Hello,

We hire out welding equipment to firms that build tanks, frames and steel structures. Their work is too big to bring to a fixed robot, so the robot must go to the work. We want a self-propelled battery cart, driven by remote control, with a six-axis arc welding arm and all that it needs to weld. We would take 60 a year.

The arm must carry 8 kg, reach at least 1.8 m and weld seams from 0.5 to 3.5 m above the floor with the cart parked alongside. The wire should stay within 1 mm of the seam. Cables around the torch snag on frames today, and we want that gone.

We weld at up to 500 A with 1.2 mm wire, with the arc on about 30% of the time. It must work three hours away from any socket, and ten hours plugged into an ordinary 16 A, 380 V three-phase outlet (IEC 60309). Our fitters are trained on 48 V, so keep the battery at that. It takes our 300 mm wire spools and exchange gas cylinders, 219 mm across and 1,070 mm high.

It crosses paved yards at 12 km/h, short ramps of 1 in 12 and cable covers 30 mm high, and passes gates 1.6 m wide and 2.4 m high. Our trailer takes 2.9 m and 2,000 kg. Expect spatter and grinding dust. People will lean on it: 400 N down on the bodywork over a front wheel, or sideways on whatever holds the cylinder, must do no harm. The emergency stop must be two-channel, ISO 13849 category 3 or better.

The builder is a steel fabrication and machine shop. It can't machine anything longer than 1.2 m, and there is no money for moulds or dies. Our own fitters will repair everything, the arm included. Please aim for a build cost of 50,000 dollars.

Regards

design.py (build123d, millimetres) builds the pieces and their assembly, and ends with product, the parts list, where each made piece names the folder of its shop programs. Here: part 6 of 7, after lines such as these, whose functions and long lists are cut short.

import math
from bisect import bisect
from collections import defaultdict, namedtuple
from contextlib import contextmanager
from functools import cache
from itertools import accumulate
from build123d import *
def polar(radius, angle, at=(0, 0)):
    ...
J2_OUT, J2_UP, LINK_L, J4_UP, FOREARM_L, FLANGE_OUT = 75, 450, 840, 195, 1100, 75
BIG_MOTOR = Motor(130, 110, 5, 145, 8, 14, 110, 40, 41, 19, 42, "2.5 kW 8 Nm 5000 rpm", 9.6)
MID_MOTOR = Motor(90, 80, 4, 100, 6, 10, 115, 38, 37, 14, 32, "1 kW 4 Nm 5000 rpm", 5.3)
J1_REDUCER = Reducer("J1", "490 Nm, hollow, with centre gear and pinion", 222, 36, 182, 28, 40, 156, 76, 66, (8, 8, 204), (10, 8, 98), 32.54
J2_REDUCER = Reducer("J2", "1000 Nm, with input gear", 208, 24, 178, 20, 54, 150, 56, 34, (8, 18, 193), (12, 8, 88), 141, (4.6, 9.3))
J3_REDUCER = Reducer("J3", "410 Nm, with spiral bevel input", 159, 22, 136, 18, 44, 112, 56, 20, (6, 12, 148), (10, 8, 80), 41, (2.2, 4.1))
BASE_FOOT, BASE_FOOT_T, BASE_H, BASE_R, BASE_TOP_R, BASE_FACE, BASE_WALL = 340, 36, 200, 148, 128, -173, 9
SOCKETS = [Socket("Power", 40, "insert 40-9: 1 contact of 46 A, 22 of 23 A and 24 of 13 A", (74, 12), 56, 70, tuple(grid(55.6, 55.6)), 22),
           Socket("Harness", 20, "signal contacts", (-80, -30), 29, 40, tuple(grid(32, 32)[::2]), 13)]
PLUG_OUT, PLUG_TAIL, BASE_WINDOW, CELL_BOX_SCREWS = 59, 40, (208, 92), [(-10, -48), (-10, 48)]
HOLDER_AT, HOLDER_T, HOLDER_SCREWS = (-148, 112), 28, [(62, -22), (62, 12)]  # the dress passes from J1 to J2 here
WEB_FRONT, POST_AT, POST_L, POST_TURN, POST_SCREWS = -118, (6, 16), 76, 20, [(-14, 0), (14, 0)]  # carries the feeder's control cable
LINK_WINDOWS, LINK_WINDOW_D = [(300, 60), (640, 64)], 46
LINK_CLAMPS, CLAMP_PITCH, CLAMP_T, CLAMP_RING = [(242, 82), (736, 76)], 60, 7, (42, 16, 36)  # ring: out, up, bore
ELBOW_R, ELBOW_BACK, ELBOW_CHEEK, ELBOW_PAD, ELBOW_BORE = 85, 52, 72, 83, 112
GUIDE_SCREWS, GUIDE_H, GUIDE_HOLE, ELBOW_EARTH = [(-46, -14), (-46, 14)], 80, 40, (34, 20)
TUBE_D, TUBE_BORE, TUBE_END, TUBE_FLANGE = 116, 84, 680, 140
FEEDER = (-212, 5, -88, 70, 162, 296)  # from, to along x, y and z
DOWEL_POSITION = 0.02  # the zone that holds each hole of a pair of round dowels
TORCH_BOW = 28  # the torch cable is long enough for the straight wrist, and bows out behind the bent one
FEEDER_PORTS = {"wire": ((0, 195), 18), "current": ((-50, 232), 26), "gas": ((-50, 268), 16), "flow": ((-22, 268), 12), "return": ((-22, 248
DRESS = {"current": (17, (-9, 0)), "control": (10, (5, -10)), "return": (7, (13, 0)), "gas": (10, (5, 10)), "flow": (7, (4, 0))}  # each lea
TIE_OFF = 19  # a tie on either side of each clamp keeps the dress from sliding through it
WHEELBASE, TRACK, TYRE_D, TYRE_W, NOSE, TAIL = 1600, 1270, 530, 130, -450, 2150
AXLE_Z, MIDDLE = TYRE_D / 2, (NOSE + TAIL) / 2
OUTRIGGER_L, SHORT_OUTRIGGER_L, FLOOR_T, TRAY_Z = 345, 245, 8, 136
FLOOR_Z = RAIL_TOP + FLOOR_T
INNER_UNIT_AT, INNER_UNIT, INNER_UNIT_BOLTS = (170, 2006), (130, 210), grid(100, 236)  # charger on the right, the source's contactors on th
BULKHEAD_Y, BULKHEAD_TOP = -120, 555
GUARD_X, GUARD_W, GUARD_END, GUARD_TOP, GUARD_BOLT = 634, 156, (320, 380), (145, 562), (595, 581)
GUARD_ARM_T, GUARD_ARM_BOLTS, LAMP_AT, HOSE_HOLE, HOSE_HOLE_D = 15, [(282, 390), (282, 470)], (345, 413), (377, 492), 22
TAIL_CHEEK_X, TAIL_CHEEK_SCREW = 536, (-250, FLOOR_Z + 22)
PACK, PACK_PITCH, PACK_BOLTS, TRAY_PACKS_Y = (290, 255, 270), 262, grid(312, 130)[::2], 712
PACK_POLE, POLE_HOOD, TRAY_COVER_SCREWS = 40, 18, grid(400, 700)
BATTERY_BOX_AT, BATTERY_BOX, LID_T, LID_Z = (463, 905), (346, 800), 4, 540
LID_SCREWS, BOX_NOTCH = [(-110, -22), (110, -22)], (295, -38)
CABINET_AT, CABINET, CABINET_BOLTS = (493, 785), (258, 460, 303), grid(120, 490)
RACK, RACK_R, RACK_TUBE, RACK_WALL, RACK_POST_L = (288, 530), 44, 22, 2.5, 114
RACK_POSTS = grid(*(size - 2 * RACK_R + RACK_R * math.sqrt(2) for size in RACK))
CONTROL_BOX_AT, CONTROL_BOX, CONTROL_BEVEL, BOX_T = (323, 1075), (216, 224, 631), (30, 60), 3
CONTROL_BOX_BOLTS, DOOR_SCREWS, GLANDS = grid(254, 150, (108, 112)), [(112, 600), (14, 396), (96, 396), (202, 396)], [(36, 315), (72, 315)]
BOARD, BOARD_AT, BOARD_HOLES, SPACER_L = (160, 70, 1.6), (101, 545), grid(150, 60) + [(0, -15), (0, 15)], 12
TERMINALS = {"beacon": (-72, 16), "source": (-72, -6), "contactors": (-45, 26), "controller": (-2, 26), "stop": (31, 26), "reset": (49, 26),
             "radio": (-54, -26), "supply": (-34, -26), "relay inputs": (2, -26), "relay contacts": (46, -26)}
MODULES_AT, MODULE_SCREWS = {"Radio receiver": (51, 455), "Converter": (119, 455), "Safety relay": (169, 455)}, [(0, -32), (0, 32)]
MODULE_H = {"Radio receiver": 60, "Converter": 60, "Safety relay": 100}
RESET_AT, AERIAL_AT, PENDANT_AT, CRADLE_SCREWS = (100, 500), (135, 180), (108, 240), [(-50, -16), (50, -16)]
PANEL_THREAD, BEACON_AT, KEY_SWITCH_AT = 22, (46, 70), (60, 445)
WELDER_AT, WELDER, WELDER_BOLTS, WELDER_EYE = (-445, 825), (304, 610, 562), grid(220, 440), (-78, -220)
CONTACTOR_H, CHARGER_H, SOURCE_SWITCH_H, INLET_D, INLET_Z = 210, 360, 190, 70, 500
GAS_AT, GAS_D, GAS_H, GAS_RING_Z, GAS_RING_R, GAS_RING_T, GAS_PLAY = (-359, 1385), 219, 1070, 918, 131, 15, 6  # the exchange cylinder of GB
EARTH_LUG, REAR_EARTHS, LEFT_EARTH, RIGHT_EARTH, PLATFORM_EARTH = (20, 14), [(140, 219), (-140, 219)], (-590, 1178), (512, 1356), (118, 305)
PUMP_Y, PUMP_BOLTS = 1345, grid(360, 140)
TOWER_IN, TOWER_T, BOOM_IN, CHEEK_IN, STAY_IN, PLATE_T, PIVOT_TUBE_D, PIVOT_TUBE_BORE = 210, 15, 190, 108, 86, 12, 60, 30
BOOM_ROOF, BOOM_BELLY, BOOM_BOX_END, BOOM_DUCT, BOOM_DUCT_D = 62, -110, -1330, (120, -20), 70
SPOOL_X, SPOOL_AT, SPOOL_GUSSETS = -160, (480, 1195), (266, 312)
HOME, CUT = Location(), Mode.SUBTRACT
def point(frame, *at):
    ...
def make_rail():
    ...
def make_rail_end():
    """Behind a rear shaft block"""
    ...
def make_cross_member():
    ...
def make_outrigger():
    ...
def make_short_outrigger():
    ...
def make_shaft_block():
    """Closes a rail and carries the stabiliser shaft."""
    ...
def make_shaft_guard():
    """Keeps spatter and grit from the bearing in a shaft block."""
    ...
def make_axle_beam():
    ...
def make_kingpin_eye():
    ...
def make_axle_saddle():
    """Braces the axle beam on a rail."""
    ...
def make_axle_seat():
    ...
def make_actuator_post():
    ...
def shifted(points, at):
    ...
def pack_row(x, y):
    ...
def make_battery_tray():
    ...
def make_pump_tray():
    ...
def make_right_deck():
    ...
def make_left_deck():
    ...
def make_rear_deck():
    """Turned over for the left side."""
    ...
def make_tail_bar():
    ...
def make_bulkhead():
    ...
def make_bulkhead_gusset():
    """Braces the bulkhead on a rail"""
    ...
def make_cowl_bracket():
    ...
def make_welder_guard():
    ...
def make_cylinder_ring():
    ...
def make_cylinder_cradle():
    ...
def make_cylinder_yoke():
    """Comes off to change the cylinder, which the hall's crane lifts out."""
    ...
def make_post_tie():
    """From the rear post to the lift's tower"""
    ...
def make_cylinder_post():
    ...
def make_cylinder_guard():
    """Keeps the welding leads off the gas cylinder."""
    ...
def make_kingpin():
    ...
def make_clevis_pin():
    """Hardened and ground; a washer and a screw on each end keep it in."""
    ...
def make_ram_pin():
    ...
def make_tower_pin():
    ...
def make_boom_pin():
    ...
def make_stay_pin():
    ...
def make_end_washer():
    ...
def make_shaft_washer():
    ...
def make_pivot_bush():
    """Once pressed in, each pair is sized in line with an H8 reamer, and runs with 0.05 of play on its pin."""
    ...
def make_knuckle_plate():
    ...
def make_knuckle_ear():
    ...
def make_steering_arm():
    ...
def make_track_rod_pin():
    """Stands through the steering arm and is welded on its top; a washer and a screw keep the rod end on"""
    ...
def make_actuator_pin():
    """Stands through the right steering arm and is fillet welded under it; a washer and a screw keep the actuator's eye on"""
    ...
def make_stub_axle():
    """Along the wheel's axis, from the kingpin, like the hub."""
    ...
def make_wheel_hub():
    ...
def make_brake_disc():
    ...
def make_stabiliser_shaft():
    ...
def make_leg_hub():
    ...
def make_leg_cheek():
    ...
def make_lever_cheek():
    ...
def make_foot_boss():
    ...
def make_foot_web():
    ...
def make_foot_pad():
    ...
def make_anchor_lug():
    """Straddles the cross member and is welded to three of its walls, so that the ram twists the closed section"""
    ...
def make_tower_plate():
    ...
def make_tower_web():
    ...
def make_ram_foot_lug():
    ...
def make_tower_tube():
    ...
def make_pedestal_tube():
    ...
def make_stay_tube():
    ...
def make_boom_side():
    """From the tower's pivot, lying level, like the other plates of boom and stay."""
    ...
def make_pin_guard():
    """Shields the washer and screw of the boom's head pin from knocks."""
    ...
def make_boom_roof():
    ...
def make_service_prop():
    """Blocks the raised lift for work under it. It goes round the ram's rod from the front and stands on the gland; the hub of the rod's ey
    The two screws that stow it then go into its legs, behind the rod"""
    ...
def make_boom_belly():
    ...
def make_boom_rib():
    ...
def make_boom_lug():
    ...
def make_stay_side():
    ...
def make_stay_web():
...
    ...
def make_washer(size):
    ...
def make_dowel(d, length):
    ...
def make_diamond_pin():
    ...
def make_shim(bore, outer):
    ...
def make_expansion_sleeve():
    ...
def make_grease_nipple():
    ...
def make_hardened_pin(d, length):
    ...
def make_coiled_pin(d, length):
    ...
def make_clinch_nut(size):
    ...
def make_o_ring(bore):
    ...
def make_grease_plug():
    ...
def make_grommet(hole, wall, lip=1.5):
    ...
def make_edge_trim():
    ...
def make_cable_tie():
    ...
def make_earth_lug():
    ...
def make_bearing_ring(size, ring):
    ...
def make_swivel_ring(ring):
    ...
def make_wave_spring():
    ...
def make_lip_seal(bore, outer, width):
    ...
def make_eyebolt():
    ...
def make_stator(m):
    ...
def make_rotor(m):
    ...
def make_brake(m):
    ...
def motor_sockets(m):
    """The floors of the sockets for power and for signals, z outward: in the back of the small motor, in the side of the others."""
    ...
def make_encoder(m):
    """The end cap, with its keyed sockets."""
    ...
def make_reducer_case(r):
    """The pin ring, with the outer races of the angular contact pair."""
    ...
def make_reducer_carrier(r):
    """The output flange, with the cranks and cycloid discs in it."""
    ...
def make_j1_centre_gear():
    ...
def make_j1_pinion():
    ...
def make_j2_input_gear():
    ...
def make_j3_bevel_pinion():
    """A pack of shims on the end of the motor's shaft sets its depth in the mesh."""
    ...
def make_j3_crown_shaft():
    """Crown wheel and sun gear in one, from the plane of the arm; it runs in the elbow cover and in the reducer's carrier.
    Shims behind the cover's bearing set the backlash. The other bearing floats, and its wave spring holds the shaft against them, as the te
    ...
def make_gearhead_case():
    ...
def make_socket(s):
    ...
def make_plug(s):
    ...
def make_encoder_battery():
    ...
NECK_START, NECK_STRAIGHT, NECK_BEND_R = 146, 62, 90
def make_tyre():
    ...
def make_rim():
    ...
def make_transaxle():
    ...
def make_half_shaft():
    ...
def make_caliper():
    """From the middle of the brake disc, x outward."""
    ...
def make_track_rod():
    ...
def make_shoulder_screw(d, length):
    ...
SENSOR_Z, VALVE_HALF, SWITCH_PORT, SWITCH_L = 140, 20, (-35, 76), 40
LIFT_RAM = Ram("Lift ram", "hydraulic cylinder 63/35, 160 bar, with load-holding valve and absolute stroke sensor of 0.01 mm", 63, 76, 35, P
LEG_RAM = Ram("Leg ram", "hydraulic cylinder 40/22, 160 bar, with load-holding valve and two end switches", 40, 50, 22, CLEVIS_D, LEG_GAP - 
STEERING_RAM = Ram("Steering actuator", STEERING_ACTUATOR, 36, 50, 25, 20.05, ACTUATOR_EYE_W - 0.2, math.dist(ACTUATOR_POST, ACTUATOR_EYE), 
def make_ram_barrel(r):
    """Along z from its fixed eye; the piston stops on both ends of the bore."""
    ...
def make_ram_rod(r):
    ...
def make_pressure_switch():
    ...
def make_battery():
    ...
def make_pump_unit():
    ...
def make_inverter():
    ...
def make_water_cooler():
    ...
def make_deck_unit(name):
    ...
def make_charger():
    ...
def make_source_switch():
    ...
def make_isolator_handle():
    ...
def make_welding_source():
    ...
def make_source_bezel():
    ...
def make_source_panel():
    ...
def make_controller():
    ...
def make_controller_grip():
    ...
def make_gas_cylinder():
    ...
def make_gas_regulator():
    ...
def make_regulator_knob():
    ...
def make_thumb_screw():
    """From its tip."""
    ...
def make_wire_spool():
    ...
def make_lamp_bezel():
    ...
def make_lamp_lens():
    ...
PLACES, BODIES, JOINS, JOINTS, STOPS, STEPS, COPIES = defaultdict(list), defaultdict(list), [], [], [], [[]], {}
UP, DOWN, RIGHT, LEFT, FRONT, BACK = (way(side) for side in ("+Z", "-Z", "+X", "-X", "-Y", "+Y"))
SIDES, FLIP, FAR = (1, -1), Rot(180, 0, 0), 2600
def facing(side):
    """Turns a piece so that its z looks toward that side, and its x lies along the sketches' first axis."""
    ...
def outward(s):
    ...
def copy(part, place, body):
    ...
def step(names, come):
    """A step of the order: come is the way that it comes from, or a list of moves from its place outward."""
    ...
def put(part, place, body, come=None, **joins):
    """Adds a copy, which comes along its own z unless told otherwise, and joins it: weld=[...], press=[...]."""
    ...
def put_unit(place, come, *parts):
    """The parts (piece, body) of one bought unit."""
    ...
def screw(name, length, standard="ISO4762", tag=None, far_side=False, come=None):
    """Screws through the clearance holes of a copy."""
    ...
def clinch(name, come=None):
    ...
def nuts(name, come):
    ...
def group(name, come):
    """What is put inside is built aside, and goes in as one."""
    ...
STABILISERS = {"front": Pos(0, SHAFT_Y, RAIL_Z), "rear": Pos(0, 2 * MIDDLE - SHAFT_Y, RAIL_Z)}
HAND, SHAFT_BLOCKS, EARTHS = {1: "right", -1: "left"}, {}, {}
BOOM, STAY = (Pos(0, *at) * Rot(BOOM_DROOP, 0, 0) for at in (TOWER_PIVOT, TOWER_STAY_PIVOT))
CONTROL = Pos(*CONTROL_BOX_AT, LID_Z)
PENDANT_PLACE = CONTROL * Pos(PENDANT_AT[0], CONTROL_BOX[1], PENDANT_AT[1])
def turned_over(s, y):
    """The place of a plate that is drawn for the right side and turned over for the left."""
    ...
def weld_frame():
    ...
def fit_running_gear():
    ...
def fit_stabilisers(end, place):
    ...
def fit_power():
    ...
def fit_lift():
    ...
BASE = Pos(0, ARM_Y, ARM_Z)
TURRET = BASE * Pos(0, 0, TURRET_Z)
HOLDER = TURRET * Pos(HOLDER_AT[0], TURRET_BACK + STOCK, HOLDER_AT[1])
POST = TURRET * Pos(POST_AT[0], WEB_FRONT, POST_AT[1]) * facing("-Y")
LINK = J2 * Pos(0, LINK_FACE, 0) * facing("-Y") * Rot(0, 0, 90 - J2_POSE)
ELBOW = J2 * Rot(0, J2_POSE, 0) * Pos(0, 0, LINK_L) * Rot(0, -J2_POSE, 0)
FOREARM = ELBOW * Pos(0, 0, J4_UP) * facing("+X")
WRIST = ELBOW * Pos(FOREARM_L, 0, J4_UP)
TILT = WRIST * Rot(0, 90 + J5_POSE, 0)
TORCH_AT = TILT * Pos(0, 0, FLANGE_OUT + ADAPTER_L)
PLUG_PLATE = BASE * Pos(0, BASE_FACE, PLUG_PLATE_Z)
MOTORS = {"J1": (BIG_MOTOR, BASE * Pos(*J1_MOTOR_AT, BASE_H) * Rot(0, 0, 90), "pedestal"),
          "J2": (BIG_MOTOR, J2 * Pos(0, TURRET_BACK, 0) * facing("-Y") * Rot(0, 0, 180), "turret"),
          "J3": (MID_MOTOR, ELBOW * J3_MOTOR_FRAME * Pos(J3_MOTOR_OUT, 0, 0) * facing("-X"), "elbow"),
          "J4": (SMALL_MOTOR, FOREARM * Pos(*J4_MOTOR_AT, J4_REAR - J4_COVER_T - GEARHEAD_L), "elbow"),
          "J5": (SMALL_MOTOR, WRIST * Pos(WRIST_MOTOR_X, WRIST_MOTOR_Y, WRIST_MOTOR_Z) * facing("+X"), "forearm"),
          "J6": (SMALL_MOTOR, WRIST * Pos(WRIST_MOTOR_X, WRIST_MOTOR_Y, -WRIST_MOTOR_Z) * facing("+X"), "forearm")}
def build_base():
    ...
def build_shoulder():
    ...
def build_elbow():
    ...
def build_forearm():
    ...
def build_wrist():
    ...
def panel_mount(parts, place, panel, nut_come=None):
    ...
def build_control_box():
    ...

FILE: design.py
def fit_equipment():
    put(make_edge_trim(), Pos(*BATTERY_BOX_AT, LID_Z) * Pos(1.5 - BATTERY_BOX[0] / 2, *BOX_NOTCH), "frame", clamp=["Battery box wall-1"])
    with group("battery lid", UP):
        lid = clinch(put(make_battery_lid(), Pos(*BATTERY_BOX_AT, LID_Z), "frame"))
        under = [lid] * 4
        for z in (LID_Z, LID_Z + RACK_POST_L + RACK_TUBE):
            posts = [put(make_rack_post(), Pos(*at, z), "frame", weld=[foot]) for at, foot in zip(shifted(RACK_POSTS, CABINET_AT), under)]
            ring = Pos(*CABINET_AT, z + RACK_POST_L + RACK_TUBE / 2)
            front = put(make_rack_hoop(), ring, "frame", weld=posts[:2])
            rear = put(make_rack_hoop(), ring * Rot(0, 0, 180), "frame", weld=[front, *posts[2:]])
            under = [front, front, rear, rear]
    screw(lid, 12, "ISO7380", come=[RIGHT * FAR])
    screw(put_unit(Pos(*CABINET_AT, LID_Z), UP, (make_controller(), "frame"), (make_controller_grip(), "frame"))[0], 12)
    with group("control box", UP):
        flanged = build_control_box()
    for name in flanged:
        screw(name, 12)
    put_unit(Pos(*WELDER_AT, FLOOR_Z), LEFT, *((make(), "frame") for make in (make_welding_source, make_source_bezel, make_source_panel)))
    screw("Left deck-1", 20)
    put(make_eyebolt(), Pos(*WELDER_AT, FLOOR_Z) * Pos(*WELDER_EYE, WELDER[2]) * Rot(0, 0, 90), "frame")
    step([copy(make_gas_cylinder(), Pos(*GAS_AT, FLOOR_Z), "frame"), *(copy(make(), Pos(*GAS_AT, FLOOR_Z + GAS_H), "frame") for make in (make_gas_regulator, make_regulator_knob))], [UP * 400, LEFT * FAR])
    yoke = Pos(*GAS_AT, FLOOR_Z + GAS_RING_Z + GAS_RING_T)
    screw(put(make_cylinder_yoke(), yoke, "frame", LEFT), 30, "ISO4017")
    put(make_thumb_screw(), yoke * Pos(-GAS_D / 2, 0, GAS_RING_T / 2) * facing("-X"), "frame")
    put(make_wire_spool(), Pos(SPOOL_X, *SPOOL_AT) * facing("-X"), "pedestal")
    screw("Spool bracket-1", 25, "ISO4017")


def fit_panels_and_wheels():
    for k, s in enumerate(SIDES, 1):
        arm = put(make_mudguard_arm(), turned_over(s, BULKHEAD_Y - GUARD_ARM_T / 2), "frame", FRONT)
        screw(arm, 30, "ISO4017", far_side=s < 0)
        put(make_grommet(HOSE_HOLE_D, GUARD_ARM_T), Pos(s * HOSE_HOLE[0], BULKHEAD_Y - GUARD_ARM_T / 2, HOSE_HOLE[1]) * facing("-Y"), "frame")
        panel_mount([make_lamp_bezel(), make_lamp_lens()], Pos(s * LAMP_AT[0], BULKHEAD_Y - GUARD_ARM_T, LAMP_AT[1]) * facing("-Y"), GUARD_ARM_T, [BACK * 15, DOWN * FAR])
        for end, y, carrier in (("front", 0, arm), ("rear", WHEELBASE, f"Mudguard stay-{k}")):
            wheel = f"{end} {HAND[s]} wheel"
            screw(put_unit(Pos(s * TRACK / 2, y, AXLE_Z) * outward(s), RIGHT * s, (make_rim(), wheel), (make_tyre(), wheel))[0], 20, "ISO4017")
            with group(f"{end} {HAND[s]} mudguard", RIGHT * s):
                guard = put(make_front_mudguard() if end == "front" else make_rear_mudguard(), Pos(s * GUARD_X, y, 0), "frame")
                rib = put(make_front_mudguard_rib() if end == "front" else make_mudguard_rib(), Pos(s * GUARD_X, y, 0), "frame", weld=[guard])
                put(make_mudguard_tab(), turned_over(s, y + BULKHEAD_Y + GUARD_ARM_T / 2) * Pos(GUARD_BOLT[0], 0, GUARD_BOLT[1]), "frame", weld=[guard, rib])
            screw(carrier, 30, "ISO4017", tag="guard", far_side=s < 0, come=[UP * 60, RIGHT * s * FAR])
    nuts("Bulkhead-1", [UP * 260, FRONT * FAR])
    cowl = put(make_cowl(), Pos(0, NOSE, 0), "frame", FRONT)
    screw(cowl, 16, "ISO4017")
    for k in (1, 2):
        nuts(f"Cowl bracket-{k}", [DOWN * FAR])
    screw(cowl, 8, "ISO7380", tag="lip", come=[FRONT * FAR])
    with group("tail hood", BACK):
        hood = put(make_tail_hood(), Pos(0, TAIL, 0), "frame")
        for s in SIDES:
            put(make_tail_cheek(), Pos(s * TAIL_CHEEK_X, TAIL, 0), "frame", RIGHT * s, weld=[hood])
    screw(hood, 10, "ISO7380")
    for k, s in enumerate(SIDES, 1):
        screw(f"Tail cheek-{k}", 10, "ISO7380", far_side=s < 0)


def put_together():
    weld_frame()
    fit_running_gear()
    for end, place in STABILISERS.items():
        fit_stabilisers(end, place)
    fit_power()
    fit_lift()
    build_base()
    build_shoulder()
    build_elbow()
    build_forearm()
    build_wrist()
    fit_equipment()
    fit_panels_and_wheels()


# ================================================================ cables and hoses
CABLES, EARTH_GREEN = [], "#86b020 plastic"


def on(body, *points, frame=HOME):
    return [(body, point(frame, *at)) for at in points]


def cable(d, route, bend=0, finish="black rubber"):
    """Lays a cable from corner to corner of a route, in arcs as wide as bend where there is room."""
    runs = [b - a for (_, a), (_, b) in zip(route, route[1:])]
    turns = [0, *(math.tan(math.radians(a.get_angle(b)) / 2) for a, b in zip(runs, runs[1:])), 0]
    room = [run.length / (a + b + 1e-9) for run, a, b in zip(runs, turns, turns[1:])]
    through = [(*route[0], runs[0])]
    for k, (body, corner) in enumerate(route[1:-1]):
        setback = turns[k + 1] * min(bend or 5 * d, *room[k:k + 2])
        for run, sign in ((runs[k], -1), (runs[k + 1], 1)):
            at = corner + run.normalized() * sign * setback
            through += [(body, at, run)] * (min((at - through[-1][1]).length, (at - route[-1][1]).length) > 2)
    through.append((*route[-1], runs[-1]))
    CABLES.append(dict(d=d, finish=finish, through=[[body, [round(c, 2) for c in at], [round(c, 4) for c in run.normalized()]] for body, at, run in through]))


def alongside(route, offset):
    """One strand of a bundle that follows a route."""
    runs = [(b - a).normalized() for (_, a), (_, b) in zip(route, route[1:])]
    across_it = runs[0].cross(BACK if abs(runs[0].Y) < 0.9 else UP)
    strand = [(route[0][0], point(Plane(route[0][1], across_it, runs[0]).location, *offset))]
    for (body, corner), a, b in zip(route[1:], runs, runs[1:] + runs[-1:]):
        at = strand[-1][1]
        strand.append((body, at + a * ((corner - at).dot(a + b) / a.dot(a + b))))
    return strand


def wire_batteries():
    """Cables of 20 are 120 mm2, for 400 A: one a pole from each row of three packs, two a pole to the inverter."""
    rows = [[(x, y, z + PACK[2] + 15) for x, y in row] for row, z in ((pack_row(0, TRAY_PACKS_Y), TRAY_Z), (pack_row(*BATTERY_BOX_AT), FLOOR_Z))]
    top = FLOOR_Z + CONTACTOR_H
    for s in SIDES:
        for row in rows:
            for (x, y, z), (_, next_y, _) in zip(row, row[1:]):
                cable(20, on("frame", (x + s * PACK_POLE, y + POLE_HOOD, z), (x + s * PACK_POLE, next_y - POLE_HOOD, z)))
        (_, y, z), x = rows[0][-1], s * PACK_POLE
        cable(20, on("frame", (x, y + POLE_HOOD, z), (x, y + 70 - 20 * s, z), (125 + 25 * s, 1135, z), (236, 1215 - 15 * s, 405 - 13 * s), (236, 1450, 405 - 13 * s), (296, 1450, 405 - 13 * s)), 60)
        cable(12, on("frame", *((u, v, 410 + 8 * s) for u, v in ((350, 1506), (350, 1600), (200, 1690), (200, INNER_UNIT_AT[1] - INNER_UNIT[1] / 2)))))  # charger
        for z in (386, 414):
            cable(20, on("frame", (400 + 14 * s, 1506, z), (400 + 14 * s, 1723, z)))
        cable(14, on("frame", (410 + 14 * s, 1418, 424), (410 + 14 * s, 1360, 424), (410 + 14 * s, 1360, 378)))
        cable(12, on("frame", (320 + 10 * s, 1506, 322), (320 + 10 * s, 1560 + 10 * s, 360), (-105 - 10 * s, 1560 + 10 * s, 360), (-105 - 10 * s, 1420, 322), (-105 - 10 * s, PUMP_Y + 20, 322)))
    x, y, z = rows[1][-1]
    cable(20, on("frame", (x - PACK_POLE - POLE_HOOD, y, z), (340, y + 8, z + 7), (240, y + 8, z + 7), (240, 1484, z + 7), (364, 1484, z + 7), (364, 1484, top)), 60)
    cable(20, on("frame", (x + PACK_POLE, y + POLE_HOOD, z), (x + PACK_POLE, y + 100, z + 7), (350, y + 36, z + 7), (264, y + 36, z + 7), (264, 1390, z + 7), (334, 1446, z + 7), (334, 1446, top)), 60)


def wire_cart():
    for k in (-1, 0, 1):  # phases of the travel motor
        cable(12, on("frame", (350 + 16 * k, 1370, 378), (350 + 16 * k, 1370, 560), (350 + 16 * k, 1660 + 16 * k, 540), (-60 + 16 * k, 1660 + 16 * k, 540), (-60 + 16 * k, 1750, 393.6)))
    cable(7, on("frame", (320, 1370, 378), (320, 1370, 560), (320, 1625, 540), (-170, 1625, 540), (-170, 1750, 393.6)))
    cable(9, on("frame", (296, 1330, 260), (250, 1330, 260), (250, 330, 260), (250, 250, 440), (120, 200, 440)) + on("steering barrel", (62, 0, 320), (62, 0, 260), frame=COPIES["Steering actuator barrel-1"][1]))
    for s in SIDES:
        x, z = s * LAMP_AT[0], LAMP_AT[1]
        cable(4, on("frame", (296, 1330, 285 + 5 * s), (250, 1330, 285 + 5 * s), (250, 330, 285 + 5 * s), (250, 260, 425 - 40 * s), (x, 0, z), (x, -80, z), (x, BULKHEAD_Y + 10, z)))
    cable(14, on("frame", (290, 1723, 500), (290, 1640, 590), (270, 1500, 620), (270, 980, 730), (367, 980, 730)))  # 380 V
    switch = FLOOR_Z + SOURCE_SWITCH_H
    cable(16, on("frame", (256, 1840, 560), (-140, 1840, 560), (-140, 1960, 560), (-140, 1960, switch)), 52)
    cable(16, on("frame", (-200, 1960, switch), (-200, 1960, 580), (-237, 1660, 580), (-237, 1230, 580), (-330, 1190, 600), (-330, 1130, 600)), 52)
    cable(9, on("frame", (256, 1800, 480), (-261, 1800, 480)))
    cable(5, on("frame", (-261, 1770, 505), (190, 1770, 505), (250, 1690, 625), (560, 1400, 640), (560, 1012, 640)))  # the cooler's flow switch
    cable(4, on("frame", (296, 1390, 330), (262, 1390, 330), (262, 1530, 330), (170, 1700, 360), (170, INNER_UNIT_AT[1] - INNER_UNIT[1] / 2, 360)))  # the charger's plugged-in contact
    cable(8, on("frame", (367, 940, 600), (240, 940, 600), (240, 1140, 520), (-250, 1140, 520), (-310, 1190, 520), (-350, 1170, 520), (-350, 1130, 520)))  # weld interface
    cable(7, on("frame", (306, 1370, 378), (306, 1370, 475), (280, 1600, 475), (0, 1600, 380), (0, 1425, 320)))  # valves and the pump's contactor
    cable(7, on("frame", (440, 1340, 378), (440, 1340, 600), (600, 1340, 600), (600, 1012, 600)))  # CAN and interlocks, between the two controllers
    cable(8, on("frame", (0, 30, 4), (0, 30, -60), (150, 30, -60), frame=PENDANT_PLACE) + on("frame", (580, 1012, 720)))
    sensor = lambda r, k: on(COPIES[f"{r.name} barrel-{k}"][2], *((x if r is LIFT_RAM else -x, -r.barrel / 2 - 9, SENSOR_Z) for x in (70, 10)), frame=COPIES[f"{r.name} barrel-{k}"][1])
    cable(5, on("frame", (296, 1330, 345), (258, 1330, 345), (258, 1180, 345), (150, 1190, 350)) + sensor(LIFT_RAM, 1))
    for k, route in enumerate((on("frame", (296, 1330, 305), (250, 1330, 305), (250, 330, 305), (230, 250, 400), (100, 120, 400), (100, -150, 320)),
                               on("frame", (296, 1390, 345), (272, 1390, 345), (272, 1530, 362), (150, 1700, 436), (98, 1790, 420))), 1):
        cable(5, route + sensor(LEG_RAM, k))
        _, place, body = COPIES[f"Pressure switch-{k}"]
        cable(4, [(on_body, at + UP * 8) for on_body, at in route] + on(body, (0, 0, SWITCH_L + 36), (0, 0, SWITCH_L), frame=place))


def lug(name):
    _, place, body = COPIES[EARTHS[name]]
    return on(body, *((0, -EARTH_LUG[0], EARTH_LUG[1] + up) for up in (0, 44)), frame=place)


def wire_earths():
    for route in (lug("inverter") + on("frame", (462, 2140, 290), (462, 2093, 290)),
                  lug("cooler") + on("frame", (-462, 2140, 290), (-462, 2093, 290)),
                  lug("charger") + on("frame", (200, 2142, 280), (180, 2111, 280)),
                  lug("source") + on("frame", (-580, 1130, 290)),
                  lug("controller") + on("frame", (512, 1336, 570), (585, 1336, 570), (585, 1012, 570)),
                  lug("lift") + on("frame", (-246, 2107, 600), (0, 1800, 600), (240, 1660, 600), (250, 1500, 680), (240, 1080, 790)) + alongside(through_boom(1), (-2, 16)) + lug("pedestal")[::-1]):
        cable(6, route, finish=EARTH_GREEN)


def wire_control_box():
    terminal = lambda name: (BOARD_AT[0] + TERMINALS[name][0], CONTROL_BOX[1] - BOX_T - SPACER_L - BOARD[2], BOARD_AT[1] + TERMINALS[name][1])
    lead = lambda name, *rest, y=130: on("frame", terminal(name), (terminal(name)[0], y, terminal(name)[2]), *rest, frame=CONTROL)
    module = lambda name, u, v, y: [(MODULES_AT[name][0] + u, level, MODULES_AT[name][1] + v) for level in (y, CONTROL_BOX[1] - BOX_T - MODULE_H[name])]
    roof, side, top = CONTROL_BOX[2] - 16, CONTROL_BOX[0] - 16, FLOOR_Z + CONTACTOR_H
    cable(4, lead("beacon", (*BEACON_AT, 580), (*BEACON_AT, roof)))
    cable(5, lead("stop", point(bevel_frame(), 0, 0, -50), point(bevel_frame(), 0, 0, -16), y=160))
    cable(4, lead("key", (165, *KEY_SWITCH_AT), (side, *KEY_SWITCH_AT), y=KEY_SWITCH_AT[0]))
    cable(4, lead("reset", (175, *RESET_AT), (side, *RESET_AT), y=RESET_AT[0]))
    cable(5, lead("radio", *module("Radio receiver", 0, 10, 130)))
    cable(4, lead("supply", *module("Converter", 0, 10, 130)))
    cable(7, lead("relay inputs", *module("Safety relay", 0, -12, 76), y=76))
    cable(7, lead("relay contacts", *module("Safety relay", 0, 10, 90), y=90))
    cable(4, on("frame", *module("Converter", -20, 0, 135)[::-1], *module("Radio receiver", 20, 0, 135), frame=CONTROL))
    cable(3, on("frame", (*AERIAL_AT, roof), (*AERIAL_AT, 595), (80, 110, 590), *module("Radio receiver", 22, 18, 110), frame=CONTROL))  # coaxial
    (x, level), (other, _) = GLANDS
    out = on("frame", (x, 70, level), (x, -50, level), (-36, -50, level), (-36, 0, 60), (-36, 250, 60), frame=CONTROL)
    for start, offset, end in ((lead("contactors"), (0, 3.6), (378, 1430, top)), (on("frame", *module("Converter", 0, -14, 120)[::-1], frame=CONTROL), (3.2, -1.8), (378, 1452, top)),
                               (on("frame", *module("Radio receiver", 0, -14, 120)[::-1], frame=CONTROL), (-3.2, -1.8), (306, 1340, 378))):
        cable(5, start + alongside(out, offset) + on("frame", (*end[:2], 590), end))
    cable(7, lead("controller", (other + 2.6, 70, level), (other + 2.6, -44, level), (other + 2.6, -44, 200)) + on("frame", (CONTROL_BOX_AT[0] + other + 2.6, 1012, LID_Z + 190)), 22)
    cable(5, lead("source", (other - 3.6, 70, level), (other - 3.6, -40, level), (other - 3.6, -40, level - 40), (-46, -40, level - 40), (-46, 0, 70), (-46, 250, 120), y=110)
          + on("frame", (240, 1560, 650), (234, 1660, 615), (-170, 1760, 615), (-170, 1940, 615), (-170, 1940, FLOOR_Z + SOURCE_SWITCH_H)))


def lay_hoses():
    valve = lambda x, z, s=-1: on("frame", (x, PUMP_Y + 80 * s, z))
    port = lambda r, k, s: on(COPIES[f"{r.name} barrel-{k}"][2], *((s * x, -r.barrel / 2 - 10, 106) for x in (85, VALVE_HALF)), frame=COPIES[f"{r.name} barrel-{k}"][1])
    for s in SIDES:
        cable(10, on("frame", (s * 32, 1290, 336), (s * 32, 1290, 480), (s * 90, 1180, 480)) + port(LIFT_RAM, 1, s))
        x, z = s * HOSE_HOLE[0], HOSE_HOLE[1]
        cable(9, on("frame", (s * 32, 1320, 336), (s * 32, 1320, 395), (s * 185, 1300, 395), (s * 185, 1220, 395), (s * 230, 1120, 240), (s * 230, 330, 240), (s * 300, 200, z), (x, -40, z),
                    (x, -200, z), (s * 430, -215, 420)) + on(f"{HAND[s]} knuckle", (s * 470, -120, 282), (s * 531, -105, 282)), 50)
        run = -262 + 8 * s
        cable(9, on("frame", (8 * s, 1350, 336), (8 * s, 1350, 420 + 8 * s), (-170, 1330, 420 + 8 * s), (-170, 1240, 420 + 8 * s), (run, 1150, 236), (run, 330, 236), (run, 230, 420), (-80 + 8 * s, 170, 450),
                    (-85 * s, -60, 420)) + port(LEG_RAM, 1, s))
        cable(9, valve(25 * s, 300, 1) + on("frame", (25 * s, 1480, 320), (25 * s, 1680, 430), (85 * s, 1850, 430)) + port(LEG_RAM, 2, -s))


def through_boom(s):
    """From the tower through the boom's ribs, to the back of the pedestal. A loop at each end gives the lift its travel:
    at the head, the right one hangs between the pedestal's cheek and the boom's side, and the left one is part of the dress's bight"""
    x, z, lane = s * BOOM_DUCT[0], BOOM_DUCT[1], s * (CHEEK_IN + PLATE_T + BOOM_IN) / 2
    tower = on("frame", (s * 258, 1180, 900), (s * 250, 1300, 872)) + on("boom", (lane, -400, -190), (lane, -260, -170), (x, -190, z), frame=BOOM)
    if s > 0:
        head = on("boom", (x, -1360, z), (lane, -1440, -140), (lane, -1590, -140), frame=BOOM) + on("pedestal", (lane, 150, 870), (lane, 360, 870))
    else:
        head = on("boom", (x, -1400, z), frame=BOOM)
    return tower + head + on("pedestal", (s * 118, 360, 1010))


# Each motor's power and encoder lead: diameter, and place in the bundle.
LEADS = {"J1": ((11, None), (4, None)), "J2": ((11, (-9.5, 0)), (4, (-1.3, 0))), "J3": ((9, (-2, -9)), (4, (3, -1.5))),
         "J4": ((7, (-2, 8.5)), (4, (7.2, 1.2))), "J5": ((7, (6, 7.5)), (4, (11.3, 3))), "J6": ((7, (7, -6.5)), (4, (11.3, -1.6)))}
EARTH_STRAND = (-8, 8.5)

def wire_arm():
    for s, socket in zip(SIDES, SOCKETS):
        (x, z), y = socket.at, -3 - PLUG_OUT
        plug = on("pedestal", (225, y, z), (x + PLUG_TAIL, y, z), frame=PLUG_PLATE)
        cable(socket.trunk, on("frame", (367, 880 + 15 * s, 750), (260, 880 + 15 * s, 750)) + alongside(through_boom(1) + on("pedestal", (225, 250, 1040)), (10 * s, 0)) + plug, 70)
        (cells, _), (x, z) = CELL_BOX_SCREWS[0], SOCKETS[1].at
        cable(2, on("pedestal", (cells - 22, -14, z + 3 * s), (x + 14, -14, z + 3 * s), frame=PLUG_PLATE))
    inside = lambda x, y: (x, y, link_mid(x) + 22)
    outside = lambda x, y: (x, y, link_mid(x) - 70)
    (low, high), guide = LINK_WINDOWS, ELBOW_BACK + 8 + GUIDE_H
    trunk = (on("pedestal", (0, 0, 150), (0, 0, BASE_H + 10), frame=BASE) + on("turret", (0, 0, 66), (-110, 0, 80), frame=TURRET)
             + on("lower link", (-94, 250, 1658), (-130, 130, 1699), (-170, 42, 1708), (-220, 38, 1718), (-255, 28, 1680)) + on("lower link", outside(*low), inside(*low), inside(*high), outside(*high), frame=LINK)
             + on("lower link", (110, 20, -150), (100, 180, -70), (80, guide + 105, -30), frame=ELBOW) + on("elbow", (0, guide + 105, 0), (0, guide - 56, 0), (60, 100, 50), frame=ELBOW))
    behind = lambda x, z, y=173: on("pedestal", (x, 9, z), (x + math.copysign(12, x), 60, z), (x + math.copysign(10, x), y, z - 30), frame=PLUG_PLATE)
    earth = alongside(trunk, EARTH_STRAND)
    for route in (behind(*SOCKETS[0].at) + earth[:3] + lug("turret")[::-1], lug("turret") + on("turret", (-92, 80, 1450)) + earth[4:9] + lug("lower link")[::-1], lug("lower link") + earth[9:-1] + lug("elbow")[::-1]):
        cable(4, route, 24, EARTH_GREEN)
    for row, (s, socket) in enumerate(zip(SIDES, SOCKETS)):
        for k, (axis, (m, place, body)) in enumerate(MOTORS.items()):
            (d, offset), (x, z) = LEADS[axis][row], polar(socket.d / 4 - 2, 60 * k, socket.at)
            plug = on(body, (0, 0, 70 if axis == "J1" else 42 if m is BIG_MOTOR else 35), (0, 0, 0), frame=place * motor_sockets(m)[row])
            start = behind(x, z, 120) if axis == "J1" else behind(x, z)
            strand = offset and alongside(trunk, offset)
            if axis == "J1":
                between = on(body, (80 * s, 15, 45), frame=BASE)
            elif axis == "J2":
                between = strand[:3]
            elif axis == "J3":
                between = strand[:-1] + on(body, (150, 105, 20 - 12 * row), (250, 120, 46 - 20 * row), frame=ELBOW)
            elif axis == "J4":
                between = strand + on(body, (20, 100, 122), (-137, 100, 122), frame=ELBOW)
            else:
                up = 1 if axis == "J5" else -1
                lane = lambda along, angle, r=23: (*polar(r, up * angle), along)
                between = (strand + on("elbow", (110, up * (5 + 8 * row), 66), lane(66, 12 + 20 * row), lane(160, 12 + 20 * row), frame=FOREARM)
                           + on(body, lane(400, 90, 32), lane(640, 171 - 16 * row), lane(TUBE_END + 37, 171 - 16 * row), frame=FOREARM))
            cable(d, start + between + plug, 36)


def tie(route, corner, share=0):
    """Round the dress, so far along the run that starts at a corner of its route."""
    k = route.index(corner)
    (body, a), (_, b) = route[k:k + 2]
    along = (b - a).normalized()
    across_it = along.cross(alongside(route, (1, 0))[k][1] - a).cross(along)
    put(make_cable_tie(), Plane(a + (b - a) * share, across_it, along).location, body, LEFT if body == "turret" else FRONT)


def dress_arm():
    """The dress passes through the turret's holder and is tied at the link's clamps. A free bight behind the base gives it the travel of J1, the loop beside the shoulder that of J2."""
    clamps = [on("lower link", *((x + by, y + CLAMP_RING[0], clamp_level(x)) for by in (-60, -TIE_OFF, TIE_OFF, 45)), frame=LINK) for x, y in LINK_CLAMPS]
    holder = on("turret", *((0, HOLDER_T / 2 + by, 0) for by in (100, TIE_OFF, -TIE_OFF, -75)), frame=HOLDER)
    bight = on("pedestal", (-118, 330, 1110), (100, 330, 1130), (110, 760, 1160), (-110, 760, 1200), (-110, 360, 1230))
    loop = on("turret", (-216, -130, 1290), (-232, -195, 1200)) + on("lower link", (-186, -260, 1142), (-126, -325, 1184), (-112, -320, 1285))
    lead_in = through_boom(-1) + bight + holder
    upper = clamps[0] + on("lower link", (-325, -170, 1580), (-415, -158, 1675)) + clamps[1] + on("elbow", (-680, -130, 1915), (-900, -40, 2060))
    pack = lead_in + loop + upper
    for ring in clamps:
        for corner in ring[1:3]:
            tie(pack, corner)
    tie(pack, loop[-1], 0.45)
    tie(pack, upper[4], 0.5)
    welder = lambda x, z, y=1130: on("frame", (x, y, z), (x, y + 60, z), (-330, y + 60, 800))
    sources = {"current": welder(-365, 348, 1150), "gas": on("frame", (GAS_AT[0] - 122, GAS_AT[1], 1298), (GAS_AT[0] - 122, GAS_AT[1], 1250), (-420, 1100, 1030)),
               **{name: on("frame", (-330 + by, 1723, 500), (-330 + by, 1660, 620), (-237, 1600, 640 + by), (-237, 1080, 700 + by)) for name, by in (("flow", 4), ("return", 13))}}
    port = lambda name, out: on("elbow", *((FEEDER[0] - 34 - by, *FEEDER_PORTS[name][0]) for by in (out, 0)), frame=ELBOW)
    for name, start in sources.items():
        d, offset = DRESS[name]
        cable(d, start + alongside(pack, offset) + port(name, 190), 90)
    d, offset = DRESS["control"]
    strand, face = alongside(pack, offset), lambda y, *corners: ((x, y, z) for x, z in corners)
    shoulder = (on("turret", (-135, -70, 1290)) + on("turret", *((x, 0, POST_L) for x in (-60, -8, 8, 36)), frame=POST * Rot(0, 0, POST_TURN))
                + on("lower link", (58, -270, 1305), (42, -330, 1380), (-30, -320, 1410), (-105, -225, 1412)))
    elbow = on("lower link", *face(-148, (-578, 1900), (-548, 1965))) + on("elbow", (-470, -140, 1995), (-400, -45, 2030), (-226, -30, 2022), (-222, 250, 2000), (-480, 220, 2080), (-900, 190, 2180))
    cable(d, welder(-400, 680) + strand[:len(lead_in)] + shoulder + strand[-len(upper):-2] + elbow + port("control", 125), 90)
    cable(10, on("pedestal", (-190, 480, 1349), (-110, 440, 1440), (-110, 380, 1680)) + on("lower link", (-240, 120, 1690), (-340, 10, 1615), (-465, 0, 1425), (-570, 0, 1330), (-700, 0, 1295), (-850, 0, 1370), (-935, 0, 1510), (-970, 0, 1670))
          + on("elbow", (-975, 20, 1850), (-945, 50, 2030)) + port("wire", 95), 500, "#1f3fd0 plastic")
    cable(20, on("elbow", (FEEDER[1] + 84, 0, J4_UP), frame=ELBOW) + on("forearm", (-300, 0, 0), frame=WRIST) + on("wrist", (0, 0, -TORCH_BOW), frame=TILT)
          + on("flange", (0, 0, NECK_START - 1), frame=TORCH_AT), 62)  # torch cable, with the collision sensor's lead under its jacket
    cable(4, on("elbow", *((FEEDER[1] + x, y, z) for x, y, z in ((0, -70, 270), (44, -70, 262), (60, -50, J4_UP), (60, -18, J4_UP))), frame=ELBOW), 40, "red plastic")  # from the feeder to its torch socket
    cable(17, on("frame", (-525, 1150, 348), (-525, 1222, 348), (-534, 1222, 440), (-570, 1210, 790), (-700, 1200, 855), (-815, 1200, 700), (-850, 1080, 8), (-1100, 900, 8), (-1110, 300, 8), (-1380, 100, 8), (-1640, -30, 8)), 300)  # return


def lay_cables():
    for lay in (wire_batteries, wire_cart, wire_earths, wire_control_box, lay_hoses, wire_arm, dress_arm):
        lay()


def drive(name, by, rated, peak, speed, **more):
    # The brake of a ram is its load-holding valve, that of the steering its self-locking screw
    return dict(joint=name, by=by, rated=rated, peak=peak, speed=speed, brake=True, **more)


def couple(follows, driver, ratio, *between, unit=True):
    return dict(follows=follows, drive=driver, ratio=ratio, between=between, **({"unit": True} if unit else {}))


def loop(first, second, at, axis):
    return dict(between=[first, second], at=tuple(at), axis=tuple(axis))


def dowel_positions(x, points):
    return {"features": [{"at": (x, y, z), "position": DOWEL_POSITION} for y, z in points]}


if __name__ == "__main__":
    put_together()
    lay_cables()
    assembly = Compound(children=[
        *[place * make_rail() for place in PLACES["Rail"]],  # Rail
        *[place * make_cross_member() for place in PLACES["Cross member"]],  # Cross member
        *[place * make_battery_tray() for place in PLACES["Battery tray"]],  # Battery tray
        *[place * make_pump_tray() for place in PLACES["Pump tray"]],  # Pump tray
        *[place * make_axle_beam() for place in PLACES["Axle beam"]],  # Axle beam
        *[place * make_tower_plate() for place in PLACES["Tower plate"]],  # Tower plate
        *[place * make_tower_web() for place in PLACES["Tower web"]],  # Tower web
        *[place * make_shaft_block() for place in PLACES["Shaft block"]],  # Shaft block
        *[place * make_rail_end() for place in PLACES["Rail end"]],  # Rail end
        *[place * make_anchor_lug() for place in PLACES["Anchor lug"]],  # Anchor lug
        *[place * make_kingpin_eye() for place in PLACES["Kingpin eye"]],  # Kingpin eye
        *[place * make_axle_saddle() for place in PLACES["Axle saddle"]],  # Axle saddle
        *[place * make_axle_seat() for place in PLACES["Axle seat"]],  # Axle seat
        *[place * make_ram_foot_lug() for place in PLACES["Ram foot lug"]],  # Ram foot lug
        *[place * make_outrigger() for place in PLACES["Outrigger"]],  # Outrigger
        *[place * make_short_outrigger() for place in PLACES["Short outrigger"]],  # Short outrigger
        *[place * make_right_deck() for place in PLACES["Right deck"]],  # Right deck
        *[place * make_rear_deck() for place in PLACES["Rear deck"]],  # Rear deck
        *[place * make_hood_lug() for place in PLACES["Hood lug"]],  # Hood lug
        *[place * make_mudguard_stay() for place in PLACES["Mudguard stay"]],  # Mudguard stay
        *[place * make_left_deck() for place in PLACES["Left deck"]],  # Left deck
        *[place * make_tail_bar() for place in PLACES["Tail bar"]],  # Tail bar
        *[place * make_actuator_post() for place in PLACES["Actuator post"]],  # Actuator post
        *[place * make_bulkhead() for place in PLACES["Bulkhead"]],  # Bulkhead
        *[place * make_bulkhead_gusset() for place in PLACES["Bulkhead gusset"]],  # Bulkhead gusset
        *[place * make_cowl_bracket() for place in PLACES["Cowl bracket"]],  # Cowl bracket
        *[place * make_welder_guard() for place in PLACES["Welder guard"]],  # Welder guard
        *[place * make_cylinder_ring() for place in PLACES["Cylinder ring"]],  # Cylinder ring
        *[place * make_cylinder_post() for place in PLACES["Cylinder post"]],  # Cylinder post
        *[place * make_post_tie() for place in PLACES["Post tie"]],  # Post tie
        *[place * make_cylinder_guard() for place in PLACES["Cylinder guard"]],  # Cylinder guard
        *[place * make_cylinder_cradle() for place in PLACES["Cylinder cradle"]],  # Cylinder cradle
        *[place * make_battery_box_wall() for place in PLACES["Battery box wall"]],  # Battery box wall
        *[place * make_clinch_nut(6) for place in PLACES["Clinch nut M6"]],  # Clinch nut M6
        *[place * make_shaft_guard() for place in PLACES["Shaft guard"]],  # Shaft guard
        *[place * make_swivel_ring("outer") for place in PLACES["Shaft bearing outer ring"]],  # Shaft bearing outer ring
        *[place * make_swivel_ring("inner") for place in PLACES["Shaft bearing inner ring"]],  # Shaft bearing inner ring
        *[place * make_pivot_bush() for place in PLACES["Pivot bush"]],  # Pivot bush
        *[place * make_grease_nipple() for place in PLACES["Grease nipple"]],  # Grease nipple
        *[place * make_transaxle() for place in PLACES["Transaxle"]],  # Transaxle
        *[place * make_half_shaft() for place in PLACES["Half shaft"]],  # Half shaft
        *[place * make_screw("ISO4762", 10, 25) for place in PLACES["Cap screw M10x25"]],  # Cap screw M10x25
        *[place * make_knuckle_plate() for place in PLACES["Knuckle plate"]],  # Knuckle plate
        *[place * make_stub_axle() for place in PLACES["Stub axle"]],  # Stub axle
        *[place * make_knuckle_ear() for place in PLACES["Knuckle ear"]],  # Knuckle ear
        *[place * make_steering_arm() for place in PLACES["Steering arm"]],  # Steering arm
        *[place * make_track_rod_pin() for place in PLACES["Track rod pin"]],  # Track rod pin
        *[place * make_actuator_pin() for place in PLACES["Actuator pin"]],  # Actuator pin
        *[place * make_kingpin() for place in PLACES["Kingpin"]],  # Kingpin
        *[place * make_expansion_sleeve() for place in PLACES["Expansion sleeve"]],  # Expansion sleeve
        *[place * make_end_washer() for place in PLACES["End washer"]],  # End washer
        *[place * make_screw("ISO4017", 10, 20) for place in PLACES["Hex bolt M10x20"]],  # Hex bolt M10x20
        *[place * make_wheel_hub() for place in PLACES["Wheel hub"]],  # Wheel hub
        *[place * make_brake_disc() for place in PLACES["Brake disc"]],  # Brake disc
        *[place * make_screw("ISO4762", 6, 16) for place in PLACES["Cap screw M6x16"]],  # Cap screw M6x16
        *[place * make_bearing_ring("3006", "outer") for place in PLACES["Bearing 3006 outer ring"]],  # Bearing 3006 outer ring
        *[place * make_bearing_ring("3006", "inner") for place in PLACES["Bearing 3006 inner ring"]],  # Bearing 3006 inner ring
        *[place * make_caliper() for place in PLACES["Caliper"]],  # Caliper
        *[place * make_screw("ISO4762", 8, 20) for place in PLACES["Cap screw M8x20"]],  # Cap screw M8x20
        *[place * make_track_rod() for place in PLACES["Track rod"]],  # Track rod
        *[place * make_ram_barrel(STEERING_RAM) for place in PLACES["Steering actuator barrel"]],  # Steering actuator barrel
        *[place * make_ram_rod(STEERING_RAM) for place in PLACES["Steering actuator rod"]],  # Steering actuator rod
        *[place * make_shoulder_screw(20, 45) for place in PLACES["Shoulder screw 20x45"]],  # Shoulder screw 20x45
        *[place * make_leg_hub() for place in PLACES["Leg hub"]],  # Leg hub
        *[place * make_lever_cheek() for place in PLACES["Lever cheek"]],  # Lever cheek
        *[place * make_stabiliser_shaft() for place in PLACES["Stabiliser shaft"]],  # Stabiliser shaft
        *[place * make_leg_cheek() for place in PLACES["Leg cheek"]],  # Leg cheek
        *[place * make_foot_web() for place in PLACES["Foot web"]],  # Foot web
        *[place * make_foot_boss() for place in PLACES["Foot boss"]],  # Foot boss
        *[place * make_foot_pad() for place in PLACES["Foot pad"]],  # Foot pad
        *[place * make_clevis_pin() for place in PLACES["Clevis pin"]],  # Clevis pin
        *[place * make_shaft_washer() for place in PLACES["Shaft washer"]],  # Shaft washer
        *[place * make_coiled_pin(10, 60) for place in PLACES["Coiled pin 10x60"]],  # Coiled pin 10x60
        *[place * make_ram_barrel(LEG_RAM) for place in PLACES["Leg ram barrel"]],  # Leg ram barrel
        *[place * make_ram_rod(LEG_RAM) for place in PLACES["Leg ram rod"]],  # Leg ram rod
        *[place * make_pressure_switch() for place in PLACES["Pressure switch"]],  # Pressure switch
        *[place * make_earth_lug() for place in PLACES["Earth lug"]],  # Earth lug
        *[place * make_screw("ISO4762", 8, 10) for place in PLACES["Cap screw M8x10"]],  # Cap screw M8x10
        *[place * make_battery() for place in PLACES["Battery"]],  # Battery
        *[place * make_screw("ISO4762", 8, 12) for place in PLACES["Cap screw M8x12"]],  # Cap screw M8x12
        *[place * make_tray_cover() for place in PLACES["Tray cover"]],  # Tray cover
        *[place * make_tray_end() for place in PLACES["Tray end"]],  # Tray end
        *[place * make_edge_trim() for place in PLACES["Edge trim"]],  # Edge trim
        *[place * make_screw("ISO7380", 6, 10) for place in PLACES["Button screw M6x10"]],  # Button screw M6x10
        *[place * make_pump_unit() for place in PLACES["Pump unit"]],  # Pump unit
        *[place * make_inverter() for place in PLACES["Inverter"]],  # Inverter
        *[place * make_water_cooler() for place in PLACES["Water cooler"]],  # Water cooler
        *[place * make_deck_unit("Travel controller") for place in PLACES["Travel controller"]],  # Travel controller
        *[place * make_charger() for place in PLACES["Charger"]],  # Charger
        *[place * make_source_switch() for place in PLACES["Source contactors"]],  # Source contactors
        *[place * make_deck_unit("Contactor box") for place in PLACES["Contactor box"]],  # Contactor box
        *[place * make_isolator_handle() for place in PLACES["Isolator handle"]],  # Isolator handle
        *[place * make_ram_barrel(LIFT_RAM) for place in PLACES["Lift ram barrel"]],  # Lift ram barrel
        *[place * make_ram_rod(LIFT_RAM) for place in PLACES["Lift ram rod"]],  # Lift ram rod
        *[place * make_ram_pin() for place in PLACES["Ram pin"]],  # Ram pin
        *[place * make_stay_web() for place in PLACES["Stay web"]],  # Stay web
        *[place * make_stay_side() for place in PLACES["Stay side"]],  # Stay side
        *[place * make_tower_tube() for place in PLACES["Tower tube"]],  # Tower tube
        *[place * make_stay_tube() for place in PLACES["Stay tube"]],  # Stay tube
        *[place * make_shim(25, 42) for place in PLACES["Shim 25x42"]],  # Shim 25x42
        *[place * make_tower_pin() for place in PLACES["Tower pin"]],  # Tower pin
        *[place * make_boom_roof() for place in PLACES["Boom roof"]],  # Boom roof
        *[place * make_boom_rib() for place in PLACES["Boom rib"]],  # Boom rib
        *[place * make_boom_lug() for place in PLACES["Boom lug"]],  # Boom lug
        *[place * make_boom_side() for place in PLACES["Boom side"]],  # Boom side
        *[place * make_boom_belly() for place in PLACES["Boom belly"]],  # Boom belly
        *[place * make_grommet(70, 10) for place in PLACES["Grommet 70"]],  # Grommet 70
        *[place * make_platform() for place in PLACES["Platform"]],  # Platform
        *[place * make_pedestal_front() for place in PLACES["Pedestal front"]],  # Pedestal front
        *[place * make_pedestal_cheek() for place in PLACES["Pedestal cheek"]],  # Pedestal cheek
        *[place * make_pedestal_wing() for place in PLACES["Pedestal wing"]],  # Pedestal wing
        *[place * make_perforated_band() for place in PLACES["Perforated band"]],  # Perforated band
        *[place * make_spool_bracket() for place in PLACES["Spool bracket"]],  # Spool bracket
        *[place * make_spool_gusset() for place in PLACES["Spool gusset"]],  # Spool gusset
        *[place * make_pedestal_tube() for place in PLACES["Pedestal tube"]],  # Pedestal tube
        *[place * make_hatch_cover() for place in PLACES["Hatch cover"]],  # Hatch cover
        *[place * make_boom_pin() for place in PLACES["Boom pin"]],  # Boom pin
        *[place * make_pin_guard() for place in PLACES["Pin guard"]],  # Pin guard
        *[place * make_stay_pin() for place in PLACES["Stay pin"]],  # Stay pin
        *[place * make_service_prop() for place in PLACES["Service prop"]],  # Service prop
        *[place * make_dowel(10, 28) for place in PLACES["Dowel 10x28"]],  # Dowel 10x28
        *[place * make_diamond_pin() for place in PLACES["Diamond pin"]],  # Diamond pin
        *[place * make_base() for place in PLACES["Base"]],  # Base
        *[place * make_screw("ISO4762", 16, 50) for place in PLACES["Cap screw M16x50"]],  # Cap screw M16x50
        *[place * make_base_deck() for place in PLACES["Base deck"]],  # Base deck
        *[place * make_grease_plug() for place in PLACES["Grease plug"]],  # Grease plug
        *[place * make_hardened_pin(16, 70) for place in PLACES["Hardened pin 16x70"]],  # Hardened pin 16x70
        *[place * make_o_ring(110) for place in PLACES["O-ring 110"]],  # O-ring 110
        *[place * make_stator(BIG_MOTOR) for place in PLACES["Motor 130 stator"]],  # Motor 130 stator
        *[place * make_rotor(BIG_MOTOR) for place in PLACES["Motor 130 rotor"]],  # Motor 130 rotor
        *[place * make_brake(BIG_MOTOR) for place in PLACES["Motor 130 brake"]],  # Motor 130 brake
        *[place * make_encoder(BIG_MOTOR) for place in PLACES["Motor 130 encoder"]],  # Motor 130 encoder
        *[place * make_j1_pinion() for place in PLACES["J1 pinion"]],  # J1 pinion
        *[place * make_screw("ISO4026", 6, 6) for place in PLACES["Set screw M6x6"]],  # Set screw M6x6
        *[place * make_screw("ISO4762", 8, 25) for place in PLACES["Cap screw M8x25"]],  # Cap screw M8x25
        *[place * make_screw("ISO4762", 8, 30) for place in PLACES["Cap screw M8x30"]],  # Cap screw M8x30
        *[place * make_lip_seal(50, 62, 7) for place in PLACES["Lip seal 50x62"]],  # Lip seal 50x62
        *[place * make_bearing_ring("6810", "outer") for place in PLACES["Bearing 6810 outer ring"]],  # Bearing 6810 outer ring
        *[place * make_bearing_ring("6810", "inner") for place in PLACES["Bearing 6810 inner ring"]],  # Bearing 6810 inner ring
        *[place * make_j1_centre_gear() for place in PLACES["J1 centre gear"]],  # J1 centre gear
        *[place * make_o_ring(182) for place in PLACES["O-ring 182"]],  # O-ring 182
        *[place * make_reducer_case(J1_REDUCER) for place in PLACES["J1 reducer case"]],  # J1 reducer case
        *[place * make_reducer_carrier(J1_REDUCER) for place in PLACES["J1 reducer carrier"]],  # J1 reducer carrier
        *[place * make_lip_seal(156, 170, 7) for place in PLACES["Lip seal 156"]],  # Lip seal 156
        *[place * make_lip_seal(50, 65, 8) for place in PLACES["Lip seal 50x65"]],  # Lip seal 50x65
        *[place * make_screw("ISO4762", 8, 40) for place in PLACES["Cap screw M8x40"]],  # Cap screw M8x40
        *[place * make_connector_plate() for place in PLACES["Connector plate"]],  # Connector plate
        *[place * make_clinch_nut(4) for place in PLACES["Clinch nut M4"]],  # Clinch nut M4
        *[place * make_socket(SOCKETS[0]) for place in PLACES["Power socket"]],  # Power socket
        *[place * make_plug(SOCKETS[0]) for place in PLACES["Power plug"]],  # Power plug
        *[place * make_screw("ISO4762", 3, 6) for place in PLACES["Cap screw M3x6"]],  # Cap screw M3x6
        *[place * make_socket(SOCKETS[1]) for place in PLACES["Harness socket"]],  # Harness socket
        *[place * make_plug(SOCKETS[1]) for place in PLACES["Harness plug"]],  # Harness plug
        *[place * make_encoder_battery() for place in PLACES["Encoder battery"]],  # Encoder battery
        *[place * make_screw("ISO4762", 5, 10) for place in PLACES["Cap screw M5x10"]],  # Cap screw M5x10
        *[place * make_connector_hood() for place in PLACES["Connector hood"]],  # Connector hood
        *[place * make_screw("ISO7380", 4, 8) for place in PLACES["Button screw M4x8"]],  # Button screw M4x8
        *[place * make_cable_pipe() for place in PLACES["Cable pipe"]],  # Cable pipe
        *[place * make_turret() for place in PLACES["Turret"]],  # Turret
        *[place * make_hardened_pin(16, 36) for place in PLACES["Hardened pin 16x36"]],  # Hardened pin 16x36
        *[place * make_eyebolt() for place in PLACES["Eyebolt"]],  # Eyebolt
        *[place * make_screw("ISO4762", 10, 35) for place in PLACES["Cap screw M10x35"]],  # Cap screw M10x35
        *[place * make_o_ring(178) for place in PLACES["O-ring 178"]],  # O-ring 178
        *[place * make_reducer_case(J2_REDUCER) for place in PLACES["J2 reducer case"]],  # J2 reducer case
        *[place * make_reducer_carrier(J2_REDUCER) for place in PLACES["J2 reducer carrier"]],  # J2 reducer carrier
        *[place * make_lip_seal(150, 164, 7) for place in PLACES["Lip seal 150"]],  # Lip seal 150
        *[place * make_shoulder_ring() for place in PLACES["Shoulder ring"]],  # Shoulder ring
        *[place * make_lower_link() for place in PLACES["Lower link"]],  # Lower link
        *[place * make_hardened_pin(20, 70) for place in PLACES["Hardened pin 20x70"]],  # Hardened pin 20x70
        *[place * make_grommet(45, 9, 3) for place in PLACES["Grommet 45"]],  # Grommet 45
        *[place * make_screw("ISO4762", 12, 80) for place in PLACES["Cap screw M12x80"]],  # Cap screw M12x80
        *[place * make_j2_input_gear() for place in PLACES["J2 input gear"]],  # J2 input gear
        *[place * make_shoulder_hood() for place in PLACES["Shoulder hood"]],  # Shoulder hood
        *[place * make_screw("ISO4762", 5, 12) for place in PLACES["Cap screw M5x12"]],  # Cap screw M5x12
        *[place * make_cable_clamp() for place in PLACES["Cable clamp"]],  # Cable clamp
        *[place * make_dress_holder() for place in PLACES["Dress holder"]],  # Dress holder
        *[place * make_screw("ISO4762", 6, 40) for place in PLACES["Cap screw M6x40"]],  # Cap screw M6x40
        *[place * make_cable_post() for place in PLACES["Cable post"]],  # Cable post
        *[place * make_cable_tie() for place in PLACES["Cable tie"]],  # Cable tie
        *[place * make_washer(6) for place in PLACES["Washer M6"]],  # Washer M6
        *[place * make_elbow() for place in PLACES["Elbow"]],  # Elbow
        *[place * make_o_ring(136) for place in PLACES["O-ring 136"]],  # O-ring 136
        *[place * make_reducer_case(J3_REDUCER) for place in PLACES["J3 reducer case"]],  # J3 reducer case
        *[place * make_reducer_carrier(J3_REDUCER) for place in PLACES["J3 reducer carrier"]],  # J3 reducer carrier
        *[place * make_lip_seal(112, 126, 7) for place in PLACES["Lip seal 112"]],  # Lip seal 112
        *[place * make_bearing_ring("6904", "outer") for place in PLACES["Bearing 6904 outer ring"]],  # Bearing 6904 outer ring
        *[place * make_bearing_ring("6904", "inner") for place in PLACES["Bearing 6904 inner ring"]],  # Bearing 6904 inner ring
        *[place * make_screw("ISO4762", 6, 35) for place in PLACES["Cap screw M6x35"]],  # Cap screw M6x35
        *[place * make_stop_sector() for place in PLACES["Stop sector"]],  # Stop sector
        *[place * make_screw("ISO4762", 6, 45) for place in PLACES["Cap screw M6x45"]],  # Cap screw M6x45
        *[place * make_screw("ISO4762", 10, 70) for place in PLACES["Cap screw M10x70"]],  # Cap screw M10x70
        *[place * make_o_ring(80) for place in PLACES["O-ring 80"]],  # O-ring 80
        *[place * make_stator(MID_MOTOR) for place in PLACES["Motor 90 stator"]],  # Motor 90 stator
        *[place * make_rotor(MID_MOTOR) for place in PLACES["Motor 90 rotor"]],  # Motor 90 rotor
        *[place * make_brake(MID_MOTOR) for place in PLACES["Motor 90 brake"]],  # Motor 90 brake
        *[place * make_encoder(MID_MOTOR) for place in PLACES["Motor 90 encoder"]],  # Motor 90 encoder
        *[place * make_j3_bevel_pinion() for place in PLACES["J3 bevel pinion"]],  # J3 bevel pinion
        *[place * make_screw("ISO4026", 5, 6) for place in PLACES["Set screw M5x6"]],  # Set screw M5x6
        *[place * make_screw("ISO4762", 6, 20) for place in PLACES["Cap screw M6x20"]],  # Cap screw M6x20
        *[place * make_j3_crown_shaft() for place in PLACES["J3 crown shaft"]],  # J3 crown shaft
        *[place * make_wave_spring() for place in PLACES["Wave spring"]],  # Wave spring
        *[place * make_shim(8, 14) for place in PLACES["Shim 8x14"]],  # Shim 8x14
        *[place * make_shim(34, 40) for place in PLACES["Shim 34x40"]],  # Shim 34x40
        *[place * make_o_ring(112) for place in PLACES["O-ring 112"]],  # O-ring 112
        *[place * make_elbow_cover() for place in PLACES["Elbow cover"]],  # Elbow cover
        *[place * make_bearing_ring("6203", "outer") for place in PLACES["Bearing 6203 outer ring"]],  # Bearing 6203 outer ring
        *[place * make_bearing_ring("6203", "inner") for place in PLACES["Bearing 6203 inner ring"]],  # Bearing 6203 inner ring
        *[place * make_harness_guide() for place in PLACES["Harness guide"]],  # Harness guide
        *[place * make_grommet(40, 3) for place in PLACES["Grommet 40"]],  # Grommet 40
        *[place * make_bearing_ring("6822", "outer") for place in PLACES["Bearing 6822 outer ring"]],  # Bearing 6822 outer ring
        *[place * make_bearing_ring("6822", "inner") for place in PLACES["Bearing 6822 inner ring"]],  # Bearing 6822 inner ring
        *[place * make_seal_ring() for place in PLACES["Seal ring"]],  # Seal ring
        *[place * make_screw("ISO4762", 4, 12) for place in PLACES["Cap screw M4x12"]],  # Cap screw M4x12
        *[place * make_lip_seal(116, 140, 10) for place in PLACES["Lip seal 116"]],  # Lip seal 116
        *[place * make_forearm_tube() for place in PLACES["Forearm tube"]],  # Forearm tube
        *[place * make_shim(110, 118) for place in PLACES["Shim 110x118"]],  # Shim 110x118
        *[place * make_ring_gear() for place in PLACES["Ring gear"]],  # Ring gear
        *[place * make_ring_gear_leaf() for place in PLACES["Ring gear leaf"]],  # Ring gear leaf
        *[place * make_screw("ISO4762", 5, 30) for place in PLACES["Cap screw M5x30"]],  # Cap screw M5x30
        *[place * make_gear_case_cover() for place in PLACES["Gear case cover"]],  # Gear case cover
        *[place * make_o_ring(40) for place in PLACES["O-ring 40"]],  # O-ring 40
        *[place * make_lip_seal(65, 80, 8) for place in PLACES["Lip seal 65"]],  # Lip seal 65

        *[place * make_gearhead_case() for place in PLACES["Gearhead case"]],  # Gearhead case
